Hand-over note, visit to a chain of technical colleges and their tool distributor

They want a swivel bench vise for fitting benches: trainees file, saw, drill and tap in it all day. Their present vises lean under load and creep round while someone is filing. We expect to sell 3,000 a year. It is a middle-priced tool that should last for many years.

What they need:
- Jaws 100 mm wide, to take the soft jaw covers they already own.
- Opening of at least 110 mm, at full grip. Work must reach at least 55 mm below the jaw tops.
- 200 N at the end of the handle must grip with at least 7 kN. A hard pull of 250 N must do no damage. The grip stays when the hand lets go.
- No more than 35 turns from closed to 110 mm.
- Turns to any angle and locks there by hand, with 200 N at most and no loose tools. Locked, it holds against 250 N sideways on work 200 mm from the swivel axis.
- Worn gripping faces are changed in the college with ordinary keys. Metric standard fasteners throughout.
- Jaw tops no more than 220 mm above the bench. Closed length no more than 360 mm, for their store shelves. No more than 20 kg, so one person can lift it.

The benches have thick timber tops with a free front edge. The vise stands at that edge, held by M12 bolts through the top, and we may choose the hole pattern. Long bars are sometimes gripped upright and must hang past the edge.

The rooms are dry and heated, with filings, cutting oil and little maintenance beyond an oil can.

Our shop is the usual one for this trade: turning, milling, broaching, grinding, presses, welding, painting and assembly. Iron and steel foundries, a drop forge, heat treaters, platers, a spring maker, bar stockists and fastener dealers are within reach.

# The design

**What the hand does to the jaws**

I start with the screw, because it sets every load. The jaws must cross 110 mm in 35 turns, so I need more than 3.1 mm a turn. Tr18 x 2 would take 55 turns. Tr18 x 4 takes 27.5. A two-start thread with 8 mm lead would be quicker still, but its lead angle is about 9 degrees, and the friction angle at 0.15 is about 8.8, so the thread alone would not hold the grip. With 4 mm the angle is 4.5 degrees and the thread holds even at a friction of 0.10.

The handle is a 13 mm rod, 206 mm long, that slides through the screw's head. Pulled out, the ball at its end sits 174 mm from the axis, so 200 N gives 35 N·m. The thread costs about 1.9 mm of effective radius and the bronze thrust washer under the head 1.7 mm, so the screw pulls 35 / 3.6 = 9.7 kN. Friction in the slide leaves about 8 kN at the jaws.

The 250 N pull gives 44 N·m, about 12 kN in the screw and 10 kN at the jaws. That is my load case; thread, washer and slide greased down to a friction of 0.10 make it about 17 and 15 kN. The rod sees 250 N x 161 mm = 40 N·m where it leaves the head, which is 186 MPa. I choose S235 on purpose. It starts to yield at about 315 N and folds at about 530 N. If a casting breaks before that in test, it must be made thicker where it broke.

**A slide that must not lean**

The jaws grip at about z = 182 mm above the bench and the screw pulls at 87. That 95 mm offset makes 950 N·m at 10 kN, and it is what makes a weak vise lean. Two round guide bars beside the screw are the cheap answer. Within a 58 mm slide width they can be only about 20 mm thick, and 950 N·m across two of them is about 600 MPa. Spacing them wider would block the room beside the slide where upright bars hang.

So the front jaw is cast in one with a channel slide: 56 mm wide, 8 mm side walls, a roof just under 10 mm, open below, with screw and nut inside. Its section modulus at the top is about 21,000 mm³, so 950 N·m gives 45 MPa. The radius where the top way runs out raises that locally, to an estimated 80 or so, still to be tested. Greased, that makes about 120, against 250 for grey iron EN-GJL-250.

The body guides the slide in a tunnel and on a shelf that reaches forward to x = -133. Under load the slide presses down on the front of the shelf and up at the rear of the tunnel roof, about 154 mm apart, so each takes about 6 kN. The slide's tail is long enough to keep that full distance beyond 110 mm of opening. Clearance is 0.2 mm in width and in height.

Each jaw carries a separate C45 plate, 100 x 18 x 8.5 mm, serrated and hardened to about 50 HRC. It sits on a ledge that takes the downward blows and is held by two M5 countersunk screws.

**Holding the nut**

A thread cut in the body would turn a worn thread into a scrapped casting, so the nut is separate, in ductile iron, with 44 mm of thread. Screws alone would have to hold 12 kN by friction. An M10 with 27 kN of preload holds only about 4 kN that way. Instead a 22 mm peg under the nut stands in a hole in the body's solid floor and takes the pull in shear. One M10 screw from below holds the heel down against 12 kN x 32.5 / 54 = 7.2 kN of lift, or 10 greased.

On opening, a spring between the jaw's nose and a washer and cross pin on the screw draws the jaw out. Compressed 12 mm, it pushes with about 100 N, well above the slide's own friction.

Without a stop the screw would leave the nut at 158 mm, and a further pull would drop the jaw on a trainee's feet. A stop on the slide is the obvious answer, but wound open against it with 250 N, the screw would put its 12 kN on the 4 mm cross pin, which shears at about 11. If that stop met the body, the nut would also tip to the rear, with 12 kN x 32.5 / 11 = 35 kN on its M10 screw. So the stop is a steel disc on the screw's own end, 23 mm across and 7 mm thick, which meets the back of the nut at 114 mm. The force then stays between screw and nut. It is about 12.5 kN, or 17 with thread and disc greased down to a friction of 0.10, and the M8 socket screw that holds the disc, of class 8.8, bears 21. Rubbing on the nut would unscrew it, so a tongue on the disc sits in a slot across the screw's end. The nut's heel is kept down to 12 mm, for the disc to pass over it.

**Turning and locking at the bench edge**

Clamping the swivel with nuts needs a spanner. A centre bolt would lie under the slide, where no hand reaches. I bolt an iron ring, the swivel plate, under the body's foot with three M12 bolts. Its rim is a cone, leaning 20 degrees and widening downward, that lies under a matching cone in the base. It centres the body and stops it lifting, with 0.2 mm of radial play.

A radial M12 screw in the base pushes a brass shoe against this cone. That wedges the far side under the base and pulls the body down on its seat. With 180 N on the small sliding handle, 52 mm out, I have 9.3 N·m and about 3.9 kN by the usual bolt rule, torque = 0.2 x force x diameter; an oiled screw gives more. The shoe and the far side alone hold 2 x 0.10 x 3.9 kN x 73 mm = 57 N·m at a low friction of 0.10, and the seat adds to that. The need is 250 N x 0.2 m = 50 N·m.

The swivel axis stands 86 mm from the bench edge with the lock pointing outward. All three ears then lie on the timber, and the lock handle is 47 mm past the edge, where it can swing below bench level. The fixed jaw's face is 88 mm from the axis, so it clears the edge by 2 mm.

**Making and building it**

At 3,000 a year, patterns and fixtures pay. A welded body would need many plates, stress relief and the same machining afterwards. Body and sliding jaw are sand cast on their sides round cores, with 1 degree of draft from the middle plane. The body's tunnel is broached first and everything else is milled from it, so jaw, ways and foot agree. The core relieves the tunnel where nothing bears. Base and swivel plate are cast without cores and turned. The nut is cast, its sole and peg milled, then bored, faced behind and threaded true to them. Both screws and the end stop are turned from C45 bar, and the stop's tongue and slot are milled. Handles are sawn rod with ends upset after fitting. The shoe is sawn brass rod. The jaw plates are sawn, milled, hardened and ground. Fasteners, washers and cross pin are bought; the spring is coiled.

For assembly, the jaw plates go on first. The nut enters the tunnel from behind, drops its peg in the floor and gets its screw loosely. The shoe goes into the base, the swivel plate enters from below, and the body is bolted on; the rear bolt must go in before the slide covers it. Screw, handle, thrust washer, spring, washer and pin are built into the sliding jaw, which is then wound in. The end stop is screwed on from behind with a 6 mm key. Closing the jaws firmly lines up the nut, and its screw is tightened through the open base. The lock screw goes in last.

**Check against the note**

- Jaw width: met, 100 mm. Whether their covers fit, a sample must show.
- Opening: met, 114 mm at the stop, with the nut fully engaged beyond 110.
- Depth below the jaw tops: met, about 65 mm at the root radius by the moving jaw and 68 further out, against 55.
- Grip at 200 N: met by calculation, about 8 kN with thread, washer and slide lubricated. Run dry, at a friction of 0.2, it falls to about 6 kN and misses, so oiling must go into the instructions or the handle grow by about 30 mm. To be tested.
- 250 N pull: met by the handle, 186 MPa against 235. The body's throat isn't worked out yet; the castings are to be tested.
- Grip stays: met, 4.5 degrees of lead against 5.9 of friction at 0.10.
- Turns: met, 27.5 against 35.
- Any angle, locked by hand: met only with the lock overhanging the bench edge. Where shelf or slide stands above it, the small handle is slid through and worked in the lower half turn. With the lock over the bench top, some angles could not be locked.
- Holding 50 N·m: met by calculation, 57 with 180 N on the lock handle, to be tested with oily cones.
- Leaning: play tips the jaw 0.2 / 154 x 18 = 0.02 mm over its plate's height; bending under load is to be worked out.
- Changing faces, metric fasteners: met, M5 screws and a 3 mm key.
- Height 191 mm of 220, closed length 325 mm of 360, mass 16.7 kg of 20: all met.
- M12 bench bolts: met, three 17 mm holes.
- Upright bars: met only in the outer 13 mm of the jaws. Nearer the slide the base ring stands up to 3 mm in front of the jaw face, and must be cast flat there, 86 mm from the axis.
- Many years' use: not shown; wear among filings is to be tested, and may call for wipers on the slide.
- Price: not costed; foundry quotes are needed first.

Two more things stay open. With the jaws turned over the bench, the main handle cannot make full turns and must be slid through. A base 20 mm taller would let it spin centred, at 211 mm; the colleges must say. And nothing is sealed, so the vise depends on the oil can.

design.py (build123d, millimetres) builds the pieces and their assembly, and ends with product, the parts list, where each made piece names the folder of its shop programs. Its other words: bodies: what moves as one, the first standing still; joins: how the copies of a body hold; joints: a tree, each at 0 in the pose drawn; after: joints that move first; holds_by: the pair that keeps a setting, or hand, or load; stops: copies that meet at the end of a range; couples: gears, screws, belts and cables; springs: their two ends; order: each copy with the way it comes from, and how far; show: about six seconds of the product at work; stands: false if it is held, hung or bolted down; mounted: what a wall, door or bench holds; set: formed after fitting; comes_out: pulls right out; edge: stands at a table's edge; yearly: how many are made in a year; spec: the ratings, loads, sizes and flows of such a product.

FILE: design.py
"""Swivel bench vise with 100 mm jaws. The large castings have their origin on the swivel axis, at bench level."""

from math import radians, sqrt, tan

from build123d import *


DRAFT, STOCK, EDGE_R, ROOT_R = 1, 2.5, 2, 3
PLAY, CHAMFER = 0.2, 0.5

# Jaws
JAW_X, JAW_TOP, JAW_WIDTH = -88, 191, 100
PLATE_THICK, PLATE_HIGH = 8.5, 18
LEDGE_Z = JAW_TOP - PLATE_HIGH
BLOCK_FRONT, BLOCK_BACK, BLOCK_BOTTOM, BLOCK_TOP, BLOCK_SLOPE = 2.5, 28, 158, 190, 14
SCREW_D, SCREW_LONG, SCREW_HEAD, SCREW_KEY = 5, 16, 11.2, 3  # ISO 10642 M5
SCREW_SPAN, SCREW_UP, SCREW_CLEAR, SCREW_SUNK = 60, PLATE_HIGH / 2, 5.5, 0.5  # holes in the plates
SCREW_CORE, SCREW_DRILLED, SCREW_TAPPED = 4.2, 13.5, 11  # holes in the jaws
TOOTH_PITCH, TOOTH_DEEP, TOOTH_COUNT = 4, 0.4, 29  # diamond serration

# Slide and ways
WAY_WIDTH, WAY_BOTTOM, WAY_TOP, WAY_FRONT = 58, 62, 121, -64
SLIDE_WIDTH, SLIDE_END, STRIP_BOTTOM = 56, 150, 111.5
RUNOUT_X, RUNOUT_R = -66.5, 5  # the top way ends in a radius, as the slide is bent hardest there
BROACH_STOCK, WAY_RELIEF = 2, 1.5  # the tunnel is cast clear of the broach wherever nothing bears
CHANNEL_WIDTH, CHANNEL_TOP, CHANNEL_FRONT, CHANNEL_R = 40, 111, -116, 16
NOSE_X, AXIS_Z = -134, 87
NOSE_BORE, NOSE_PLAY, NOSE_SEAT_D = 18, 0.1, 33  # reamed bearing, and the seat of the thrust washer
THRUST_D, THRUST_THICK = 32, 1.5  # ISO 6525 thrust washer, sunk in the nose
OIL_D, OIL_X, OIL_Z = 10, 28.5, 95
ARROW_X, ARROW_LONG, ARROW_HIGH, ARROW_PROUD = 42, 30, 8, 0.6  # cast pointer to the oil hole

# Body
SEAT_Z = 29
SOLE, FLOOR_CAST = SEAT_Z - STOCK, WAY_BOTTOM + 3
FOOT_R, FOOT_LEAN = 79, 5
FOOT_BOTTOM, FOOT_MIDDLE, FOOT_RIM, FOOT_TOP = 31.5, 40, 42, 48
WALL_Y, RIB_Y, REAR_X = 42.5, 48.5, 21.5
SHELF_FRONT, SHELF_Y, FLOOR_END, REAR_PAD_Y = -133, 28.5, 37.5, 17
SIDE_BOLT_X, BOLT_OUT, BOLT_Z = -8, 59.5, 50
BOLTS = [(SIDE_BOLT_X, -BOLT_OUT), (SIDE_BOLT_X, BOLT_OUT), (BOLT_OUT, 0)]
BOLT_D, BOLT_LONG, BOLT_FLATS, BOLT_HEAD, BOLT_CLEAR = 12, 40, 18, 7.5, 13.5  # ISO 4017 M12, length
BOLT_SEAT_D = 22  # a spot face levels the pad's draft under each head

# Lead screw and nut
THREAD_D, PITCH, FLANK = 18, 4, 15  # Tr18 x 4 to ISO 2904
ROOT_D, ROOT_FLAT = 13.5, 1.4  # groove of the screw, class 7e
NUT_BORE, NUT_ROOT_D, NUT_MOUTH = 14, 18.5, 19  # groove of the nut, class 7H
SHANK_D, SHANK_LONG, THREAD_FROM = NOSE_BORE - NOSE_PLAY, 264, 96
RELIEF, RELIEF_D, RELIEF_R = 10, 13.3, 2  # round-cornered run-out just under the thread's root
NUT_X, NUT_LONG, NUT_D, HEEL_LONG, HEEL_HIGH = -28, 44, 32, 21, 12  # the end stop passes over the heel
PEG_D, PEG_LONG = 22, 15  # the nut's peg puts the screw's pull into the solid floor
CAP_D, CAP_LONG, CAP_HEAD, CAP_KEY = 10, 35, 16, 8  # ISO 4762 M10 holds the nut's heel down
CAP_CLEAR, CAP_SEAT_D, CAP_Z = 11, 18, WAY_BOTTOM + HEEL_HIGH - CAP_LONG  # its hole in the floor
NUT_RISE, PEG_AT, CAP_AT = AXIS_Z - WAY_BOTTOM, NUT_LONG / 2, NUT_LONG + CAP_D

# Spring, washer and cross pin draw the jaw out with the screw
SPRING_D, SPRING_WIRE, SPRING_COILS, SPRING_FITTED, SPRING_FREE = 25, 2.5, 4, 22, 34
WASHER_D, WASHER_THICK = 28, 4  # ISO 8738
PIN_D, PIN_LONG = 4, 28  # ISO 8752 spring pin
SPRING_AT = CHANNEL_FRONT - NOSE_X
WASHER_AT = SPRING_AT + SPRING_FITTED
PIN_AT = WASHER_AT + WASHER_THICK + PIN_D / 2

# End stop: a disc on the lead screw's end meets the back of the nut, so that its force stays between the two
STOP_D, STOP_THICK, STOP_SEAT = 23, 7, NUT_LONG - CHAMFER  # the seat is faced on the nut
TONGUE_D, TONGUE_WIDE, TONGUE_HIGH = 13, 5, 4  # keeps the disc from turning on the screw
STOP_SCREW_D, STOP_SCREW_LONG, STOP_SCREW_HEAD, STOP_SCREW_KEY = 8, 25, 13, 6  # ISO 4762 M8
STOP_CLEAR, STOP_CORE, STOP_DRILLED, STOP_TAPPED = 8.4, 6.8, 25, 21  # its holes in disc and lead screw
OPENING = NOSE_X + SHANK_LONG - NUT_X - STOP_SEAT

# Screw head and handle
HEAD_D, HEAD_LONG, HEAD_R = 27, 41, 2
HANDLE_AT, HANDLE_HOLE, HANDLE_LEAN, HANDLE_UP = -23.5, 13.5, 10, 16.5
HANDLE_D, HANDLE_LONG, HANDLE_BALL, HANDLE_CAP = 13, 206, 17, 6.5

# Swivel base and plate
BASE_R, BASE_LEAN, SEAT_R = 95.5, 7, 81.5
EARS, EAR_ANGLE, EAR_OUT, EAR_TIP = 3, 60, 109, 125.5
EAR_HOLE, EAR_SEAT_D, EAR_SEAT_Z = 17, 30, 13
# The plate's cone lies under the base's. Each holds 0.05 on the radius, measured from its top face.
RIM_R, RIM_CONE, RIM_PLAY = 73, 20, 0.2  # radius at the lock, lean and radial play
RIM_BOTTOM, LAND_D, SPIGOT_D = 5, 150, 140  # the plate below and above its cone
RECESS_D, BORE_D = LAND_D + 1, SPIGOT_D + 1  # the base below and above its cone
RING_BORE, RING_BOSS = 106, 36
BENCH_EDGE = 86  # from the axis; the lock overhangs it, so that its handle swings below the slide

# Swivel lock and its handle, the tommy bar
LOCK_ANGLE, LOCK_Z, BOSS_R, BOSS_OUT, BOSS_BLEND = -124.5, 16, 11.5, 98, 4
LOCK_D, LOCK_PITCH, LOCK_LONG = 12, 1.75, 44  # ISO metric M12; the thread is cut, but drawn plain
DOG_D, DOG_LONG, LOCK_RUNOUT = 8.5, 3, 2  # ISO 4753 short dog point
LOCK_CORE, LOCK_TAPPED = 10.2, 22  # the plain end of the tapped hole guides the shoe
SHOE_D, SHOE_LONG = 10, 6  # keeps the turning point off the rim
LOCK_HEAD_D, LOCK_HEAD_LONG, LOCK_HEAD_R = 16, 21, 1.5
TOMMY_AT, TOMMY_HOLE, TOMMY_LEAN = -10, 7.8, 4
TOMMY_D, TOMMY_LONG, TOMMY_BALL, TOMMY_CAP = 7.5, 71, 10, 4

# Outlines of the castings, corner by corner: (across, up, corner radius)
BODY_SIDE = [(-57, 32, 0), (-95.5, 44, 30), (-57.5, 125, 20), (-57.5, 145, 14), (-78, 165, 0),  # front and throat
             (-78, 187, 0), (-21, 169, 100), (17, 126, 0), (17, 36, 0)]  # back
BODY_SECTION = [(0, 0, 0), (WALL_Y, 0, 0), (WALL_Y, 139, 8), (35, 149, 8), (38.5, 164, 40), (48, 189, 0), (0, 189, 0)]
NECK_HOLLOW = [(-42, 110, 0), (-42, 153, 8), (-5, 132, 8), (-5, 110, 0)]
ROOF_SIDE = [(-8, 0, 0), (-8, 143, 0), (12.5, 143, 4), (15.5, 146.5, 4), (25, 146.5, 0), (25, 0, 0)]
RIB_SIDE = [(-110, 25, 5), (-110, 142.5, 5), (-43, 142.5, 5), (-43, 126, 25), (-77.5, 52, 19), (-33, 25, 4)]
SHELF_SIDE = [(SHELF_FRONT, FLOOR_CAST, 0), (-131, 34, 18), (-84, 34, 5),  # shelf
              (-84, SOLE, 0), (-69, SOLE, 0), (-58, 36, 0), (-75, 55, 0), (-75, FLOOR_CAST, 0)]  # toe
SHELF_PLAN = [(-140, 0, 0), (-140, SHELF_Y, 0), (-83, SHELF_Y, 5),  # shelf
              (-82, 36, 3), (-67, 46.5, 3), (-55, 46.5, 0), (-55, 0, 0)]  # toe
FOOT_SIDE = [(SIDE_BOLT_X + x, z, radius) for x, z, radius in [
    (-100, FOOT_BOTTOM, 0), (-11, FOOT_BOTTOM, 5), (-5, 26, 0), (5, 26, 0), (11, FOOT_BOTTOM, 5),
    (100, FOOT_BOTTOM, 0), (100, WAY_BOTTOM, 0), (-100, WAY_BOTTOM, 0)]]
PAD_PLAN = [(SIDE_BOLT_X + x, y, radius) for x, y, radius in [(-20, 30, 0), (20, 30, 0), (14, 80, 15), (-14, 80, 15)]]
PAD_ROOT_SIDE = [(FLOOR_END + x, BOLT_Z + z, radius) for x, z, radius in [
    (-1, 0, 0), (9, 0, 0), (0, 1.5, ROOT_R), (-1, 9, 0)]]
SLIDE_SIDE = [(-136, WAY_BOTTOM - STOCK, 4), (-136, 108.5, 2.5), (-142, 110.5, 4), (-142, 118, 5),  # nose and hood
              (-135.5, 123, 8), (-138, 161, 52), (-112, 184, 0),  # back
              (-94, 170, 0), (-94, 159, 0), (-101, 148, 15), (-96.5, 123, 22),  # throat
              (139, 123, 0), (SLIDE_END, WAY_BOTTOM - STOCK, 0)]  # tail
SLIDE_SECTION = [(0, 50, 0), (SLIDE_WIDTH / 2, 50, 0), (SLIDE_WIDTH / 2, 142, 50), (47.5, 188, 0), (0, 188, 0)]
STRIP_SECTION = [(WAY_WIDTH / 2 + y, STRIP_BOTTOM + z, 0)
                 for y, z in [(-STOCK, -STOCK), (STOCK, STOCK), (STOCK, 15), (-STOCK, 15)]]
ARROW_SIDE = [(ARROW_X + x, OIL_Z + z, 0.5)
              for x, z in [(0, 0), (ARROW_LONG, 0), (ARROW_LONG, ARROW_HIGH), (ARROW_HIGH + 1, ARROW_HIGH)]]
BASE_CROWN = [(0, -5, 0), (130, -5, 0), (130, 12.5, 0), (72, 30, 0), (0, 30, 0)]
EAR_PLAN = [(80, -33, 0), (EAR_TIP, -10, 15.5), (EAR_TIP, 10, 15.5), (80, 33, 0)]

UPWARD = (Align.CENTER, Align.CENTER, Align.MIN)
DOWNWARD = (Align.CENTER, Align.CENTER, Align.MAX)
ALONG_X = (0, 90, 0)


def slope(degrees):
    return tan(radians(degrees))


def outline(plane, corners):
    """A sketch through corners (u, v, radius)."""
    with BuildSketch(plane) as sketch:
        with BuildLine():
            FilletPolyline([c[:2] for c in corners], radius=[c[2] for c in corners], close=True)
        make_face()
    return sketch.sketch


def drafted(corners, half_width):
    """A side outline drawn out from the parting plane y = 0, with draft."""
    with BuildPart() as half:
        extrude(outline(Plane.XZ, corners), half_width, dir=(0, 1, 0))
        draft(half.faces().filter_by(Plane.ZX, reverse=True), Plane.ZX, DRAFT)
    return half.part


def both_sides(half):
    return half + [(-u, v, radius) for u, v, radius in reversed(half)]


def box_side(x0, x1, z0, z1, radius=0):
    return [(x0, z0, radius), (x1, z0, radius), (x1, z1, radius), (x0, z1, radius)]


def near(builder, *points):
    """The edge nearest to each point; a fillet runs on along its tangent neighbours."""
    return [builder.edges().sort_by_distance(point)[0] for point in points]


def jaw_block(side):
    """Half of the wide block that carries a plate, as cast; side is 1 on the body, -1 on the sliding jaw."""
    top, drop = BLOCK_TOP + STOCK, (BLOCK_BACK - PLATE_THICK) * slope(BLOCK_SLOPE)
    corners = [(BLOCK_FRONT, BLOCK_BOTTOM, ROOT_R), (BLOCK_BACK, BLOCK_BOTTOM, ROOT_R), (BLOCK_BACK, top - drop, 0),
               (PLATE_THICK, top, 0), (BLOCK_FRONT, top, 0)]
    return drafted([(JAW_X + side * back, z, radius) for back, z, radius in corners], JAW_WIDTH / 2 + STOCK)


def jaw_cuts(side):
    """What is machined off a jaw block: seat, sloping top, both ends and two tapped holes."""
    seat, back, above = JAW_X + side * PLATE_THICK, JAW_X + side * (PLATE_THICK + BLOCK_BACK), JAW_TOP + 5
    corners = [(JAW_X, LEDGE_Z, 0), (seat, LEDGE_Z, 0), (seat, BLOCK_TOP, 0),
               (back, BLOCK_TOP - BLOCK_BACK * slope(BLOCK_SLOPE), 0), (back, above, 0), (JAW_X, above, 0)]
    with BuildPart() as cuts:
        extrude(outline(Plane.XZ, corners), JAW_WIDTH / 2, both=True)
        with Locations((seat, 0, LEDGE_Z)), GridLocations(0, JAW_WIDTH + 2 * STOCK, 1, 2):
            Box(2 * BLOCK_BACK, 2 * STOCK, 2 * BLOCK_BACK)
        with Locations(Plane.YZ.offset(seat)), Locations((0, LEDGE_Z + SCREW_UP)), GridLocations(SCREW_SPAN, 0, 2, 1):
            for d, deep in ((SCREW_D, SCREW_TAPPED), (SCREW_CORE, SCREW_DRILLED)):
                Cylinder(d / 2, deep, align=UPWARD if side > 0 else DOWNWARD)
    return cuts.part


def body_housing():
    """Half of the walls, ribs, neck and arched roof."""
    with BuildPart() as side:
        revolve(outline(Plane.XZ, ROOF_SIDE), -Axis.X, 90)
        split(bisect_by=Plane.YZ.offset(REAR_X).rotated((0, 0, DRAFT)), keep=Keep.BOTTOM)
        split(bisect_by=Plane.XY.offset(FOOT_MIDDLE))
        add(drafted(BODY_SIDE, JAW_WIDTH / 2))
    with BuildPart() as housing:
        extrude(outline(Plane.YZ, BODY_SECTION), -SHELF_FRONT, both=True)
        add(drafted(RIB_SIDE, RIB_Y))
        fillet(near(housing, (WAY_FRONT, RIB_Y, AXIS_Z)), 2.5)  # crest of the rib
        fillet(near(housing, (WAY_FRONT, WALL_Y, AXIS_Z)), ROOT_R)  # root of the rib
        add(side, mode=Mode.INTERSECT)
        fillet(near(housing, (3, 20, 141)), 8)  # valley behind the neck
        fillet(near(housing, (-40, WALL_Y, LEDGE_Z)), EDGE_R)  # along the back
        fillet(near(housing, (-75, RIB_Y, AXIS_Z), (REAR_X, WALL_Y, AXIS_Z)), 1.5)  # front and rear
    return housing.part


def body_foot():
    """Half of the round foot, with its bolt pads above and below and the tail of the tunnel's floor."""
    out, lean = FOOT_R + 11, SEAT_Z * slope(FOOT_LEAN)
    pad_plane = Plane.XY.offset(FOOT_MIDDLE).rotated((-DRAFT, 0, 0))
    with BuildPart() as foot:
        revolve(outline(Plane.XZ, [(0, 0, 0), (out, 0, 0), (out, FOOT_RIM, 0), (0, FOOT_TOP, 0)]), Axis.Z, 180)
        add(drafted(FOOT_SIDE, BASE_R), mode=Mode.INTERSECT)
        # Side pad
        extrude(outline(pad_plane, PAD_PLAN), BOLT_Z + 2 - FOOT_MIDDLE, taper=10)
        fillet(near(foot, (SIDE_BOLT_X + 15, BOLT_OUT, WAY_BOTTOM)), ROOT_R)
        fillet(near(foot, (SIDE_BOLT_X + 15, BOLT_OUT, FOOT_RIM)), ROOT_R)
        # Tail of the floor
        add(drafted(box_side(0, FLOOR_END, FOOT_MIDDLE, FLOOR_CAST), SHELF_Y))
        fillet(near(foot, (0, SHELF_Y, BOLT_Z + 5), (FLOOR_END, SHELF_Y, BOLT_Z + 5)), EDGE_R)
        fillet(near(foot, (REAR_X, SHELF_Y, FOOT_TOP)), EDGE_R)
        # Rear pad and rim
        add(drafted(box_side(REAR_X, out, SOLE, BOLT_Z + 1), REAR_PAD_Y))
        Cone(FOOT_R + lean, FOOT_R - 2 * lean, 3 * SEAT_Z, align=UPWARD, mode=Mode.INTERSECT)
        fillet(near(foot, (BOLT_OUT, REAR_PAD_Y, FOOT_RIM)), 1.5)
        fillet(near(foot, (BOLT_OUT, REAR_PAD_Y, FOOT_BOTTOM), (REAR_X, REAR_PAD_Y / 2, FOOT_BOTTOM)), EDGE_R)
        fillet(near(foot, (BOLT_OUT, BOLT_OUT, FOOT_RIM)), 2.5)
        add(drafted(PAD_ROOT_SIDE, REAR_PAD_Y))
    return foot.part


def body_casting():
    """The outside of the body as it is cast."""
    with BuildPart() as shelf:
        add(drafted(SHELF_SIDE, RIB_Y))
        extrude(outline(Plane.XY, SHELF_PLAN), AXIS_Z, dir=(0, 0, 1), mode=Mode.INTERSECT)
        fillet(near(shelf, (SHELF_FRONT, SHELF_Y, SEAT_Z)), 1.5)
    with BuildPart() as casting:
        add(body_housing())
        add(body_foot())
        fillet(near(casting, (-40, WALL_Y, FOOT_RIM)), EDGE_R)
        add(shelf)
        add(jaw_block(1))
        fillet(near(casting, (JAW_X + BLOCK_BACK, WALL_Y, LEDGE_Z)), EDGE_R)
        mirror(about=Plane.XZ)
    return casting.part


def body_core():
    # The tunnel has stock only round the neck's hollow, on the guide strips, the rails and the nut's seat
    front, floor, half, inner = SHELF_FRONT - 10, WAY_BOTTOM + BROACH_STOCK, WAY_WIDTH / 2, CHANNEL_WIDTH / 2 - 1
    with BuildPart() as core:
        for side, half_width in [
                (box_side(front, FOOT_R, floor + STOCK, WAY_TOP - BROACH_STOCK), half - BROACH_STOCK),  # strips
                (box_side(front, FOOT_R, floor, STRIP_BOTTOM - 1), half + WAY_RELIEF),  # walls
                (box_side(front, NUT_X - 5, WAY_BOTTOM - WAY_RELIEF, AXIS_Z, ROOT_R), inner),  # between the rails
                (NECK_HOLLOW, inner)]:
            block = drafted(side, half_width)
            add(block.fillet(EDGE_R, block.faces().sort_by(Axis.Y)[-1].edges()))
        mirror(about=Plane.XZ)
    return core.part


def make_body():
    with BuildPart() as body:
        add(body_casting())
        add(body_core(), mode=Mode.SUBTRACT)
        split(bisect_by=Plane.XY.offset(SEAT_Z))
        with Locations((0, 0, WAY_BOTTOM)):
            Box(2 * SLIDE_END, WAY_WIDTH, WAY_TOP - WAY_BOTTOM, align=UPWARD, mode=Mode.SUBTRACT)
        add(jaw_cuts(1), mode=Mode.SUBTRACT)
        with Locations((0, 0, BOLT_Z)), Locations(BOLTS):
            Cylinder(BOLT_SEAT_D / 2, STOCK, align=UPWARD, mode=Mode.SUBTRACT)
            Cylinder(BOLT_CLEAR / 2, BOLT_Z, align=DOWNWARD, mode=Mode.SUBTRACT)
        for at, d, top in ((PEG_AT, PEG_D, AXIS_Z), (CAP_AT, CAP_CLEAR, AXIS_Z), (CAP_AT, CAP_SEAT_D, CAP_Z)):
            with Locations((NUT_X + at, 0)):
                Cylinder(d / 2, top, align=UPWARD, mode=Mode.SUBTRACT)
    return body.part


def slide_casting():
    """The outside of the sliding jaw as it is cast."""
    with BuildPart() as casting:
        extrude(outline(Plane.YZ, SLIDE_SECTION), SLIDE_END + 10, both=True)
        extrude(outline(Plane.YZ.offset(WAY_FRONT + 0.5), STRIP_SECTION), SLIDE_END - WAY_FRONT, dir=(1, 0, 0))
        add(drafted(SLIDE_SIDE, JAW_WIDTH / 2), mode=Mode.INTERSECT)
        fillet(near(casting, (NOSE_X, SLIDE_WIDTH / 2, AXIS_Z)), EDGE_R)  # nose, hood and back
        fillet(near(casting, (JAW_X, SLIDE_WIDTH / 2, WAY_TOP)), EDGE_R)  # throat
        add(jaw_block(-1))
        fillet(near(casting, (JAW_X - BLOCK_BACK, WALL_Y, LEDGE_Z)), EDGE_R)
        mirror(about=Plane.XZ)
        extrude(outline(Plane.XZ.offset(SLIDE_WIDTH / 2), ARROW_SIDE), ARROW_PROUD, taper=20)
    return casting.part


def slide_core():
    # The channel over screw and nut, open below and behind
    half = [(CHANNEL_WIDTH / 2, WAY_BOTTOM - 12, 0), (CHANNEL_WIDTH / 2, CHANNEL_TOP, CHANNEL_R)]
    with BuildPart() as core:
        section = outline(Plane.YZ.offset(CHANNEL_FRONT), both_sides(half))
        extrude(section, SLIDE_END + 20 - CHANNEL_FRONT, dir=(1, 0, 0))
        fillet(near(core, (CHANNEL_FRONT, 0, CHANNEL_TOP)), ROOT_R)
    return core.part


def make_sliding_jaw():
    with BuildPart() as jaw:
        add(slide_casting())
        add(slide_core(), mode=Mode.SUBTRACT)
        split(bisect_by=Plane.XY.offset(WAY_BOTTOM))
        above = box_side(RUNOUT_X, 2 * SLIDE_END, WAY_TOP - PLAY, JAW_TOP, RUNOUT_R)
        extrude(outline(Plane.XZ, above), WAY_WIDTH, both=True, mode=Mode.SUBTRACT)
        with BuildSketch(Plane.YZ.offset(WAY_FRONT)), GridLocations(2 * WAY_WIDTH - PLAY, 0, 2, 1):
            Rectangle(WAY_WIDTH, 2 * JAW_TOP)
        extrude(amount=SLIDE_END - WAY_FRONT, mode=Mode.SUBTRACT)
        add(jaw_cuts(-1), mode=Mode.SUBTRACT)
        with Locations(Location((NOSE_X + THRUST_THICK, 0, AXIS_Z), ALONG_X)):
            Cylinder(NOSE_BORE / 2, WASHER_AT, align=UPWARD, mode=Mode.SUBTRACT)
            Cylinder(NOSE_SEAT_D / 2, 2 * STOCK, align=DOWNWARD, mode=Mode.SUBTRACT)
        chamfer(near(jaw, (NOSE_X, NOSE_BORE / 2, AXIS_Z)), CHAMFER)
        with Locations(Plane.XZ), Locations((OIL_X, OIL_Z)):
            Cylinder(OIL_D / 2, WAY_WIDTH, align=UPWARD, mode=Mode.SUBTRACT)
    return jaw.part

def make_jaw_plate():
    """The gripping face lies at z = 0, and y runs up from the plate's mid-height."""
    with BuildPart() as groove:
        vee = [(0, -TOOTH_DEEP, 0), (1, 1 - TOOTH_DEEP, 0), (-1, 1 - TOOTH_DEEP, 0)]
        extrude(outline(Plane.XZ, vee), PLATE_HIGH, both=True)
    with BuildPart() as plate:
        Box(JAW_WIDTH, PLATE_HIGH, PLATE_THICK, align=DOWNWARD)
        with GridLocations(TOOTH_PITCH, 0, TOOTH_COUNT, 1):
            for angle in (45, -45):
                add(groove.part, rotation=(0, 0, angle), mode=Mode.SUBTRACT)
        with GridLocations(SCREW_SPAN, 0, 2, 1):
            CounterSinkHole(SCREW_CLEAR / 2, SCREW_HEAD / 2 + SCREW_SUNK, counter_sink_angle=90)
    return plate.part


def thread_turn(root_d, to_d):
    """One turn of a trapezoidal groove about z, widening from its root toward to_d."""
    flat, wide = ROOT_FLAT / 2, (ROOT_FLAT + abs(to_d - root_d) * slope(FLANK)) / 2
    corners = [(root_d / 2, -flat, 0), (to_d / 2, -wide, 0), (to_d / 2, wide, 0), (root_d / 2, flat, 0)]
    with BuildPart() as turn:
        with BuildLine():
            Helix(PITCH, PITCH, root_d / 2)
        sweep(outline(Plane.XZ, corners), is_frenet=True)
    return turn.part

def make_lead_screw():
    """Along z from the face of the head that bears on the jaw."""
    shank, root, relief = SHANK_D / 2, RELIEF_D / 2, THREAD_FROM - RELIEF
    turn = thread_turn(ROOT_D, THREAD_D + 1)
    with BuildPart() as screw:
        revolve(outline(Plane.XZ, [
            (0, -HEAD_LONG, 0), (HEAD_D / 2, -HEAD_LONG, HEAD_R), (HEAD_D / 2, 0, 0), (shank, 0, 0),
            (shank, relief, 0), (root, relief, RELIEF_R), (root, THREAD_FROM, RELIEF_R), (shank, THREAD_FROM, 0),
            (shank, SHANK_LONG - shank + root, 0), (root, SHANK_LONG, 0), (0, SHANK_LONG, 0)]))
        with Locations([(0, 0, z) for z in range(THREAD_FROM - PITCH, SHANK_LONG + PITCH, PITCH)]):
            add(turn, mode=Mode.SUBTRACT)
        with Locations((0, 0, SHANK_LONG)):
            Hole(STOP_CORE / 2, STOP_DRILLED)
            Hole(STOP_SCREW_D / 2, STOP_TAPPED)
            Box(TONGUE_WIDE + PLAY, 2 * SHANK_D, 2 * (TONGUE_HIGH + PLAY), mode=Mode.SUBTRACT)
        for at, d in ((HANDLE_AT, HANDLE_HOLE), (PIN_AT, PIN_D)):
            with Locations(Location((0, 0, at), ALONG_X)):
                Hole(d / 2)
    return screw.part


def make_end_stop():
    """Along z from the face that meets the main nut; the tongue points back into the lead screw."""
    with BuildPart() as tongue:
        Cylinder(TONGUE_D / 2, TONGUE_HIGH, align=DOWNWARD)
        Box(TONGUE_WIDE, STOP_D, 2 * TONGUE_HIGH, mode=Mode.INTERSECT)
    with BuildPart() as stop:
        Cylinder(STOP_D / 2, STOP_THICK, align=UPWARD)
        add(tongue.part)
        Hole(STOP_CLEAR / 2)
    return stop.part


def nut_casting():
    # Barrel and heel of the nut, with stock on front and sole
    sole, heel, end = -NUT_RISE - STOCK, HEEL_HIGH - NUT_RISE, NUT_LONG + HEEL_LONG
    side = [(-STOCK, sole, 0), (end, sole, 0), (end, heel, EDGE_R), (NUT_LONG, heel, ROOT_R),
            (NUT_LONG, NUT_D, 0), (-STOCK, NUT_D, 0)]
    section = both_sides([(NUT_D / 2, -NUT_D, 0), (NUT_D / 2, NUT_D / 2, NUT_D / 2)])
    with BuildPart() as casting:
        extrude(outline(Plane.YZ, section), end + 1, both=True)
        add(drafted(side, NUT_D), mode=Mode.INTERSECT)
        fillet(near(casting, (NUT_LONG, NUT_D / 2, -2)), 1.5)
        mirror(about=Plane.XZ)
    return casting.part


def make_main_nut():
    """Along x from the middle of its front face."""
    phase = (NOSE_X - NUT_X + PITCH / 2 - PITCH * HANDLE_LEAN / 360) % PITCH
    turn = thread_turn(NUT_ROOT_D, NUT_BORE - 1)
    bore, sink = NUT_BORE / 2, (NUT_MOUTH - NUT_BORE) / 2
    with BuildPart() as nut:
        add(nut_casting())
        split(bisect_by=Plane.XY.offset(-NUT_RISE))
        split(bisect_by=Plane.YZ)
        with Locations((PEG_AT, 0, -NUT_RISE)):
            Cylinder((PEG_D - PLAY) / 2, PEG_LONG, align=DOWNWARD)
        chamfer(nut.edges().sort_by(Axis.Z)[0], CHAMFER)
        with Locations((CAP_AT, 0)):
            Hole(CAP_D / 2)
        revolve(outline(Plane.XZ, [(-bore, 0, 0), (-CHAMFER, bore + sink + CHAMFER, 0), (sink, bore, 0),
                                   (STOP_SEAT - sink, bore, 0), (STOP_SEAT, bore + sink, 0),
                                   (STOP_SEAT, STOP_D / 2 + 1, 0), (CAP_AT, STOP_D / 2 + 1, 0),
                                   (CAP_AT, 0, 0)]), Axis.X, mode=Mode.SUBTRACT)
        with Locations([Location((phase + x, 0, 0), ALONG_X) for x in range(-2 * PITCH, NUT_LONG + PITCH, PITCH)]):
            add(turn, mode=Mode.SUBTRACT)
    return nut.part


def sliding_bar(d, long, ball, cap):
    """A rod along z with a flattened ball upset on each end."""
    with BuildPart() as bar:
        Cylinder(d / 2, long - 2 * cap)
        with Locations((0, 0, long / 2 - cap), (0, 0, cap - long / 2)):
            Sphere(ball / 2)
        Box(2 * ball, 2 * ball, long, mode=Mode.INTERSECT)
        fillet(bar.faces().filter_by(Plane.XY).edges(), ball / 8)
    return bar.part


def make_handle():
    return sliding_bar(HANDLE_D, HANDLE_LONG, HANDLE_BALL, HANDLE_CAP)


def make_lock_handle():
    return sliding_bar(TOMMY_D, TOMMY_LONG, TOMMY_BALL, TOMMY_CAP)


def rim_corners(bottom, lower_d, upper_d, play=0):
    """The swivel's cone between its two lands, from the bottom up to the seat."""
    knees = [(d / 2, LOCK_Z + (RIM_R + play - d / 2) / slope(RIM_CONE), 0) for d in (lower_d, upper_d)]
    return [(lower_d / 2, bottom, 0), *knees, (upper_d / 2, SEAT_Z, 0)]


def base_casting():
    """The outside of the swivel base as it is cast; the lock boss points along x."""
    with BuildPart() as boss:
        half = [(BOSS_R + 1, -STOCK, 0), (BOSS_R, LOCK_Z + BOSS_R, BOSS_R)]
        extrude(outline(Plane.YZ, both_sides(half)), EAR_OUT, dir=(1, 0, 0))
        split(bisect_by=Plane((BOSS_OUT, 0, LOCK_Z), z_dir=(1, 0, slope(2 * DRAFT))), keep=Keep.BOTTOM)
        fillet(near(boss, (BOSS_OUT, BOSS_R, LOCK_Z)), EDGE_R)
    with BuildPart() as recess:
        Cone(EAR_SEAT_D / 2, EAR_SEAT_D / 2 + 2, SEAT_Z - EAR_SEAT_Z, align=UPWARD)
        fillet(recess.edges().sort_by(Axis.Z)[0], EDGE_R)
    with BuildPart() as casting:
        with BuildSketch(Plane.XY.offset(-STOCK)) as plan:
            Circle(BASE_R)
            with PolarLocations(0, EARS, EAR_ANGLE):
                add(outline(Plane.XY, EAR_PLAN))
            fillet(plan.vertices().filter_by(lambda v: Vector(v).length < BASE_R + 1 and abs(v.Y) > 1), ROOT_R)
        extrude(amount=SEAT_Z + 2 * STOCK, taper=BASE_LEAN)
        revolve(outline(Plane.XZ, BASE_CROWN), mode=Mode.INTERSECT)
        fillet(near(casting, (-EAR_TIP, 0, SEAT_Z)), 5)  # shoulder
        add(boss)
        fillet(near(casting, (BASE_R - 3, BOSS_R + 2, LOCK_Z)), BOSS_BLEND)
        Cone(SEAT_R + 5, SEAT_R - 0.5, SEAT_Z + STOCK, align=UPWARD)  # raised seat
        fillet(near(casting, (0, SEAT_R, SEAT_Z - 2)), EDGE_R)
        with Locations((0, 0, EAR_SEAT_Z)), PolarLocations(EAR_OUT, EARS, EAR_ANGLE):
            add(recess, mode=Mode.SUBTRACT)
    return casting.part


def make_swivel_base():
    with BuildPart() as base:
        add(base_casting())
        Cylinder(2 * BASE_R, SEAT_Z, align=UPWARD, mode=Mode.INTERSECT)
        recess = [(0, 0, 0), *rim_corners(0, RECESS_D, BORE_D, RIM_PLAY), (0, SEAT_Z, 0)]
        revolve(outline(Plane.XZ, recess), mode=Mode.SUBTRACT)
        with PolarLocations(EAR_OUT, EARS, EAR_ANGLE):
            Hole(EAR_HOLE / 2)
        with Locations(Location((BOSS_OUT, 0, LOCK_Z), ALONG_X)):
            Hole(LOCK_CORE / 2, BOSS_OUT)
            Hole(LOCK_D / 2, LOCK_TAPPED)
    return base.part


def ring_opening():
    # The cast opening of the swivel plate leaves a boss round each bolt
    with BuildPart() as opening:
        with BuildSketch(Plane.XY.offset(SEAT_Z + STOCK)) as plan:
            Circle(RING_BORE / 2)
            with Locations(BOLTS):
                Circle(RING_BOSS / 2, mode=Mode.SUBTRACT)
            fillet(plan.vertices(), 2 * ROOT_R)
        extrude(amount=-SEAT_Z - STOCK, taper=2 * DRAFT)
    return opening.part


def make_swivel_plate():
    with BuildPart() as plate:
        revolve(outline(Plane.XZ, [(0, RIM_BOTTOM, 0), *rim_corners(RIM_BOTTOM, LAND_D, SPIGOT_D), (0, SEAT_Z, 0)]))
        add(ring_opening(), mode=Mode.SUBTRACT)
        with Locations(BOLTS):
            Hole(BOLT_D / 2)
    return plate.part


def make_lock_shoe():
    """Along z from the end that the screw pushes; the slanted face lies on the rim, which keeps it from turning."""
    with BuildPart() as shoe:
        Cylinder(SHOE_D / 2, 2 * SHOE_LONG, align=UPWARD)
        split(bisect_by=Plane.XY.offset(SHOE_LONG).rotated((0, -RIM_CONE, 0)), keep=Keep.BOTTOM)
    return shoe.part


def make_lock_screw():
    """Along z from under its head."""
    head, crest, dog, neck = LOCK_HEAD_D / 2, LOCK_D / 2, DOG_D / 2, LOCK_LONG - DOG_LONG
    with BuildPart() as screw:
        revolve(outline(Plane.XZ, [
            (0, -LOCK_HEAD_LONG, 0), (head, -LOCK_HEAD_LONG, LOCK_HEAD_R), (head, 0, 0), (crest, 0, 0),
            (crest, neck - 1, 0), (dog, neck, 0), (dog, LOCK_LONG, 0), (0, LOCK_LONG, 0)]))
        with Locations(Plane.XZ), Locations((0, TOMMY_AT)):
            Hole(TOMMY_HOLE / 2)
    return screw.part


def ring(d, bore, long):
    with BuildPart() as part:
        Cylinder(d / 2, long, align=UPWARD)
        Hole(bore / 2)
    return part.part


def make_spring():
    # The coil is drawn as a tube of its fitted length
    return ring(SPRING_D, SPRING_D - 2 * SPRING_WIRE, SPRING_FITTED)


def make_washer():
    return ring(WASHER_D, THREAD_D, WASHER_THICK)


def make_thrust_washer():
    with BuildPart() as washer:
        add(ring(THRUST_D, THREAD_D, THRUST_THICK))
        chamfer(near(washer, (0, THREAD_D / 2, 0), (0, THREAD_D / 2, THRUST_THICK)), 0.4)
    return washer.part


def make_cross_pin():
    """A slotted spring pin as driven in; free, it is at least 0.4 thicker than its hole."""
    with BuildPart() as pin:
        Cylinder(PIN_D / 2, PIN_LONG, align=UPWARD)
        chamfer(pin.edges().filter_by(GeomType.CIRCLE), PIN_D / 10)
        Hole(0.3 * PIN_D)
        Box(PIN_D / 20, PIN_D, PIN_LONG, align=(Align.CENTER, Align.MIN, Align.MIN), mode=Mode.SUBTRACT)
    return pin.part


def make_bolt():
    with BuildPart() as bolt:
        with BuildSketch():
            RegularPolygon(BOLT_FLATS / 2, 6, major_radius=False)
        extrude(amount=BOLT_HEAD)
        Cone(BOLT_FLATS / 2 + BOLT_HEAD / slope(30), BOLT_FLATS / 2 - 0.1, BOLT_HEAD, align=UPWARD, mode=Mode.INTERSECT)
        Cylinder(BOLT_D / 2, BOLT_LONG, align=DOWNWARD)
        chamfer(bolt.edges().sort_by(Axis.Z)[0], CHAMFER)
    return bolt.part


def make_jaw_screw():
    with BuildPart() as screw:
        Cone(SCREW_D / 2, SCREW_HEAD / 2, (SCREW_HEAD - SCREW_D) / 2, align=DOWNWARD)
        Cylinder(SCREW_D / 2, SCREW_LONG, align=DOWNWARD)
        chamfer(screw.edges().sort_by(Axis.Z)[0], CHAMFER)
        with BuildSketch():
            RegularPolygon(SCREW_KEY / 2, 6, major_radius=False)
        extrude(amount=-2.2, mode=Mode.SUBTRACT)
    return screw.part


def cap_screw(d, long, head, key):
    """A socket head cap screw, along z from under its head."""
    with BuildPart() as screw:
        Cylinder(head / 2, d, align=UPWARD)
        Cylinder(d / 2, long, align=DOWNWARD)
        chamfer(near(screw, (0, head / 2, d), (0, d / 2, -long)), CHAMFER)
        with BuildSketch(Plane.XY.offset(d)):
            RegularPolygon(key / 2, 6, major_radius=False)
        extrude(amount=-0.55 * d, mode=Mode.SUBTRACT)
    return screw.part


def make_nut_screw():
    return cap_screw(CAP_D, CAP_LONG, CAP_HEAD, CAP_KEY)


def make_stop_screw():
    return cap_screw(STOP_SCREW_D, STOP_SCREW_LONG, STOP_SCREW_HEAD, STOP_SCREW_KEY)


def bar_travel(long, ball, cap, head_d, hole):
    """How far a handle slides from its middle until a ball meets the mouth of the hole."""
    return long / 2 - cap - sqrt(ball**2 - hole**2) / 2 - head_d / 2


BASE = Rot(0, 0, LOCK_ANGLE) * Pos(RIM_PLAY, 0)  # locked: no play is left
SPINDLE = Location((NOSE_X, 0, AXIS_Z), (HANDLE_LEAN, 90, 0))
HANDLE = SPINDLE * Location((0, 0, HANDLE_AT), (0, -90, 0))
SHOE = Rot(0, 0, LOCK_ANGLE) * Location((RIM_R + SHOE_LONG, 0, LOCK_Z), (0, -90, 0))
LOCK = SHOE * Location((0, 0, -LOCK_LONG), (0, 0, TOMMY_LEAN))
TOMMY = LOCK * Location((0, 0, TOMMY_AT), (90, 0, 0))
FACES = [Pos(JAW_X, 0, JAW_TOP - PLATE_HIGH / 2) * Rot(0, 0, turn) * Rot(90, 0, 0) for turn in (-90, 90)]
SCREWS = [face * Pos(way * SCREW_SPAN / 2, 0, -SCREW_SUNK) for face in FACES for way in (-1, 1)]

if __name__ == "__main__":
    jaw_plate, jaw_screw, bolt = make_jaw_plate(), make_jaw_screw(), make_bolt()
    assembly = Compound(children=[
        BASE * make_swivel_base(),  # Swivel base-1
        Location() * make_swivel_plate(),  # Swivel plate-1
        Location() * make_body(),  # Body-1
        *[Location((x, y, BOLT_Z), (0, 0, 90)) * bolt for x, y in BOLTS],  # Bolt
        Location((NUT_X, 0, AXIS_Z)) * make_main_nut(),  # Main nut-1
        Location((NUT_X + CAP_AT, 0, CAP_Z), (180, 0, 0)) * make_nut_screw(),  # Nut screw-1
        Location() * make_sliding_jaw(),  # Sliding jaw-1
        *[face * jaw_plate for face in FACES],  # Jaw plate
        *[place * jaw_screw for place in SCREWS],  # Jaw screw
        SPINDLE * make_lead_screw(),  # Lead screw-1
        SPINDLE * make_thrust_washer(),  # Thrust washer-1
        SPINDLE * Location((0, 0, SPRING_AT)) * make_spring(),  # Spring-1
        SPINDLE * Location((0, 0, WASHER_AT)) * make_washer(),  # Washer-1
        SPINDLE * Location((-PIN_LONG / 2, 0, PIN_AT), ALONG_X) * make_cross_pin(),  # Cross pin-1
        SPINDLE * Location((0, 0, SHANK_LONG)) * make_end_stop(),  # End stop-1
        SPINDLE * Location((0, 0, SHANK_LONG + STOP_THICK)) * make_stop_screw(),  # Stop screw-1
        HANDLE * Location((0, 0, HANDLE_UP)) * make_handle(),  # Handle-1
        SHOE * make_lock_shoe(),  # Lock shoe-1
        LOCK * make_lock_screw(),  # Lock screw-1
        TOMMY * make_lock_handle(),  # Lock handle-1
    ])

HANDLE_WAY, LOCK_WAY, TOMMY_WAY = HANDLE.z_axis.direction, -LOCK.z_axis.direction, TOMMY.z_axis.direction
HANDLE_TRAVEL = bar_travel(HANDLE_LONG, HANDLE_BALL, HANDLE_CAP, HEAD_D, HANDLE_HOLE)
TOMMY_TRAVEL = bar_travel(TOMMY_LONG, TOMMY_BALL, TOMMY_CAP, LOCK_HEAD_D, TOMMY_HOLE)
HANDLE_RANGE, TOMMY_RANGE = [-HANDLE_TRAVEL - HANDLE_UP, HANDLE_TRAVEL - HANDLE_UP], [-TOMMY_TRAVEL, TOMMY_TRAVEL]
UNLOCKED, FACING_EDGE = 180, LOCK_ANGLE + 180
SHOE_TRAVEL = LOCK_PITCH * UNLOCKED / 360
BLUE = "#2456e8 paint"

product = {
    "name": "Swivel bench vise, 100 mm",
    "yearly": 3000,
    "pieces": {
        # The grey iron is EN-GJL-250. Ways, seats and the ends of the jaws are masked and stay bare
        "Body": {"folder": "body", "material": "cast iron", "finish": BLUE},
        "Sliding jaw": {"folder": "sliding_jaw", "material": "cast iron", "finish": BLUE},
        "Swivel base": {"folder": "swivel_base", "material": "cast iron", "finish": "black paint", "threads": [
            {"male": False, "d": LOCK_D, "pitch": LOCK_PITCH,
             "from": [BOSS_OUT, 0, LOCK_Z], "to": [BOSS_OUT - LOCK_TAPPED, 0, LOCK_Z]}]},
        "Swivel plate": {"folder": "swivel_plate", "material": "cast iron", "finish": "cast iron"},
        "Main nut": {"folder": "main_nut", "material": "ductile iron", "finish": "cast iron"},
        "Jaw plate": {"folder": "jaw_plate", "material": "steel C45", "finish": "steel"},
        "Lead screw": {"folder": "lead_screw", "material": "steel C45", "finish": "steel"},
        "End stop": {"folder": "end_stop", "material": "steel C45", "finish": "steel"},
        # Both handles are soft, and bend before a screw stretches or the iron breaks
        "Handle": {"folder": "handle", "material": "mild steel S235", "finish": "steel", "set": True},
        "Lock screw": {"folder": "lock_screw", "material": "steel C45", "finish": "steel", "threads": [
            {"male": True, "d": LOCK_D, "pitch": LOCK_PITCH,
             "from": [0, 0, LOCK_RUNOUT], "to": [0, 0, LOCK_LONG - DOG_LONG]}]},
        "Lock handle": {"folder": "lock_handle", "material": "mild steel S235", "finish": "steel", "set": True},
        "Lock shoe": {"folder": "lock_shoe", "material": "brass C360", "finish": "brass"},
        "Spring": {"folder": "spring", "material": "spring steel", "finish": "steel"},
        "Bolt": {"bought": f"ISO4017 M{BOLT_D}x{BOLT_LONG}"},
        "Jaw screw": {"bought": f"ISO10642 M{SCREW_D}x{SCREW_LONG}"},
        "Nut screw": {"bought": f"ISO4762 M{CAP_D}x{CAP_LONG}"},
        "Stop screw": {"bought": f"ISO4762 M{STOP_SCREW_D}x{STOP_SCREW_LONG}"},
        "Cross pin": {"bought": f"ISO 8752 spring pin {PIN_D} x {PIN_LONG}",
                      "material": "spring steel", "finish": "blackened steel", "grams": 2},
        "Washer": {"bought": f"ISO 8738 washer {THREAD_D}", "material": "steel", "finish": "zinc steel", "grams": 11},
        "Thrust washer": {"bought": f"ISO 6525 bronze thrust washer {THREAD_D} x {THRUST_D} x {THRUST_THICK}",
                          "material": "phosphor bronze", "finish": "bronze", "grams": 7},
    },
    "bodies": {
        "base": ["Swivel base-1"],
        "body": ["Body-1", "Swivel plate-1", "Bolt-1", "Bolt-2", "Bolt-3", "Main nut-1", "Nut screw-1",
                 "Jaw plate-1", "Jaw screw-1", "Jaw screw-2"],
        "jaw": ["Sliding jaw-1", "Jaw plate-2", "Jaw screw-3", "Jaw screw-4"],
        # Spring and washers are loose on the screw and turn with it only by friction
        "spindle": ["Lead screw-1", "Thrust washer-1", "Spring-1", "Washer-1", "Cross pin-1",
                    "End stop-1", "Stop screw-1"],
        "handle": ["Handle-1"],
        "shoe": ["Lock shoe-1"],
        "lock": ["Lock screw-1"],
        "lock handle": ["Lock handle-1"],
    },
    "joins": [["Cross pin-1", "Lead screw-1", "press"]],
    "joints": [
        {"name": "swivel", "type": "hinge", "on": "base", "moves": "body", "at": [0, 0, SEAT_Z], "axis": [0, 0, 1],
         "after": {"lock": UNLOCKED, "shoe": SHOE_TRAVEL}, "holds_by": ["Lock shoe-1", "Swivel plate-1"]},
        # The end stop keeps the screw in the nut, and the screw's head keeps the jaw on the screw
        {"name": "opening", "type": "slide", "on": "body", "moves": "jaw", "at": [0, 0, AXIS_Z], "axis": [-1, 0, 0],
         "range": [0, OPENING]},
        # The handle swings and drops clear of the bench when the jaws face its edge
        # The spring presses head and washer on the nose; under load the thread locks itself in the nut too
        {"name": "spindle", "type": "hinge", "on": "jaw", "moves": "spindle", "at": SPINDLE.position,
         "axis": [-1, 0, 0], "range": [0, 360 * OPENING / PITCH], "after": {"swivel": FACING_EDGE},
         "holds_by": ["Thrust washer-1", "Sliding jaw-1"]},
        # Both handles can also spin in their holes
        {"name": "handle", "type": "slide", "on": "spindle", "moves": "handle", "at": HANDLE.position,
         "axis": HANDLE_WAY, "range": HANDLE_RANGE, "after": {"swivel": FACING_EDGE}, "holds_by": "posed"},
        # At 0 all play is taken up; full grip strains the iron by a fraction of a turn more
        {"name": "lock", "type": "screw", "on": "base", "moves": "lock", "at": LOCK.position, "axis": LOCK_WAY,
         "pitch": LOCK_PITCH, "range": [0, 360 * (BOSS_OUT + 1 - RIM_R - SHOE_LONG) / LOCK_PITCH], "comes_out": True},
        {"name": "shoe", "type": "slide", "on": "base", "moves": "shoe", "at": SHOE.position, "axis": LOCK_WAY,
         "range": [0, SHOE_TRAVEL], "after": {"lock": UNLOCKED}},
        {"name": "lock handle", "type": "slide", "on": "lock", "moves": "lock handle", "at": TOMMY.position,
         "axis": TOMMY_WAY, "range": TOMMY_RANGE, "holds_by": "hand"},
    ],
    "couples": [
        {"follows": "opening", "drive": "spindle", "ratio": PITCH / 360, "between": ["Main nut-1", "Lead screw-1"]}],
    "stops": [
        {"joint": "opening", "at": 0, "between": ["Jaw plate-2", "Jaw plate-1"]},
        {"joint": "opening", "at": OPENING, "between": ["End stop-1", "Main nut-1"]},
        {"joint": "lock", "at": 0, "between": ["Lock screw-1", "Lock shoe-1"]},
        {"joint": "shoe", "at": 0, "between": ["Lock shoe-1", "Swivel plate-1"]},
        {"joint": "shoe", "at": SHOE_TRAVEL, "between": ["Lock shoe-1", "Lock screw-1"]},
        *[{"joint": "handle", "at": end, "between": ["Handle-1", "Lead screw-1"]} for end in HANDLE_RANGE],
        *[{"joint": "lock handle", "at": end, "between": ["Lock handle-1", "Lock screw-1"]} for end in TOMMY_RANGE],
    ],

    "springs": [{"copy": "Spring-1", "from": ["jaw", [CHANNEL_FRONT, 0, AXIS_Z]],
                 "to": ["spindle", [CHANNEL_FRONT + SPRING_FITTED, 0, AXIS_Z]]}],
    "order": [
        {"put": ["Swivel plate-1"]},
        {"group": "base", "steps": [
            {"put": ["Swivel base-1"]},
            {"put": ["Lock shoe-1"], "from": -LOCK_WAY, "travel": 20}]},
        {"put": ["@base"], "from": [0, 0, 1], "travel": 40},
        {"group": "body", "steps": [
            {"put": ["Body-1"]},
            {"put": ["Jaw plate-1"], "from": [-1, 0, 0], "travel": 20},
            {"put": ["Jaw screw-1", "Jaw screw-2"], "from": [-1, 0, 0], "travel": 30},
            {"put": ["Main nut-1"], "path": [[0, 0, PEG_LONG + 1], [120, 0, 0]]},
            # Drawn tight last, through the open base, when the lead screw has lined the nut up
            {"put": ["Nut screw-1"], "from": [0, 0, -1], "travel": 55}]},
        {"put": ["@body"], "from": [0, 0, 1], "travel": 30},
        {"put": ["Bolt-1", "Bolt-2", "Bolt-3"], "from": [0, 0, 1], "travel": 50},
        {"group": "jaw", "steps": [
            {"put": ["Sliding jaw-1"]},
            {"put": ["Jaw plate-2"], "from": [1, 0, 0], "travel": 20},
            {"put": ["Jaw screw-3", "Jaw screw-4"], "from": [1, 0, 0], "travel": 30},
            {"group": "spindle", "steps": [
                {"put": ["Lead screw-1"]},
                {"put": ["Handle-1"], "from": HANDLE_WAY, "travel": 130},
                {"put": ["Thrust washer-1"], "from": [1, 0, 0], "travel": 280}]},
            {"put": ["@spindle"], "from": [-1, 0, 0], "travel": 280},
            {"put": ["Spring-1"], "from": [1, 0, 0], "travel": 280},
            {"put": ["Washer-1"], "from": [1, 0, 0], "travel": 260},
            {"put": ["Cross pin-1"], "from": -HANDLE_WAY, "travel": 50}]},
        {"put": ["@jaw"], "from": [-1, 0, 0], "travel": 290},  # wound in once the screw meets the nut
        {"put": ["End stop-1"], "from": [1, 0, 0], "travel": 40},
        {"put": ["Stop screw-1"], "from": [1, 0, 0], "travel": 50},
        {"group": "lock", "steps": [
            {"put": ["Lock screw-1"]},
            {"put": ["Lock handle-1"], "from": TOMMY_WAY, "travel": 60}]},
        {"put": ["@lock"], "from": LOCK_WAY, "travel": 30},  # screwed in
    ],
    "show": [
        {"move": {"lock handle": TOMMY_TRAVEL}, "seconds": 0.3},
        {"move": {"lock": UNLOCKED, "shoe": SHOE_TRAVEL}, "seconds": 0.5},
        {"move": {"swivel": FACING_EDGE}, "seconds": 0.9},
        {"move": {"lock": 0, "shoe": 0}, "seconds": 0.5},
        {"move": {"spindle": 360 * 17}, "seconds": 2.3},
        {"move": {"spindle": 0}, "seconds": 2},
    ],
    "stands": False,
    "mounted": ["Swivel base-1"],  # by the installer's three M12 bolts
    "edge": [LOCK_WAY.X, LOCK_WAY.Y, BENCH_EDGE],
    "spec": {
        "size": [325, None, None], "grams": 16700,
        "work": [{"drive": "spindle", "by": "arm", "out": "opening", "travel": OPENING, "newtons": 10000}],
        "loads": [{"joint": "opening", "newtons": 10000}, {"joint": "spindle", "newton_metres": 36},
                  {"joint": "swivel", "newton_metres": 58}, {"joint": "lock", "newton_metres": 9.5}],
    },
}
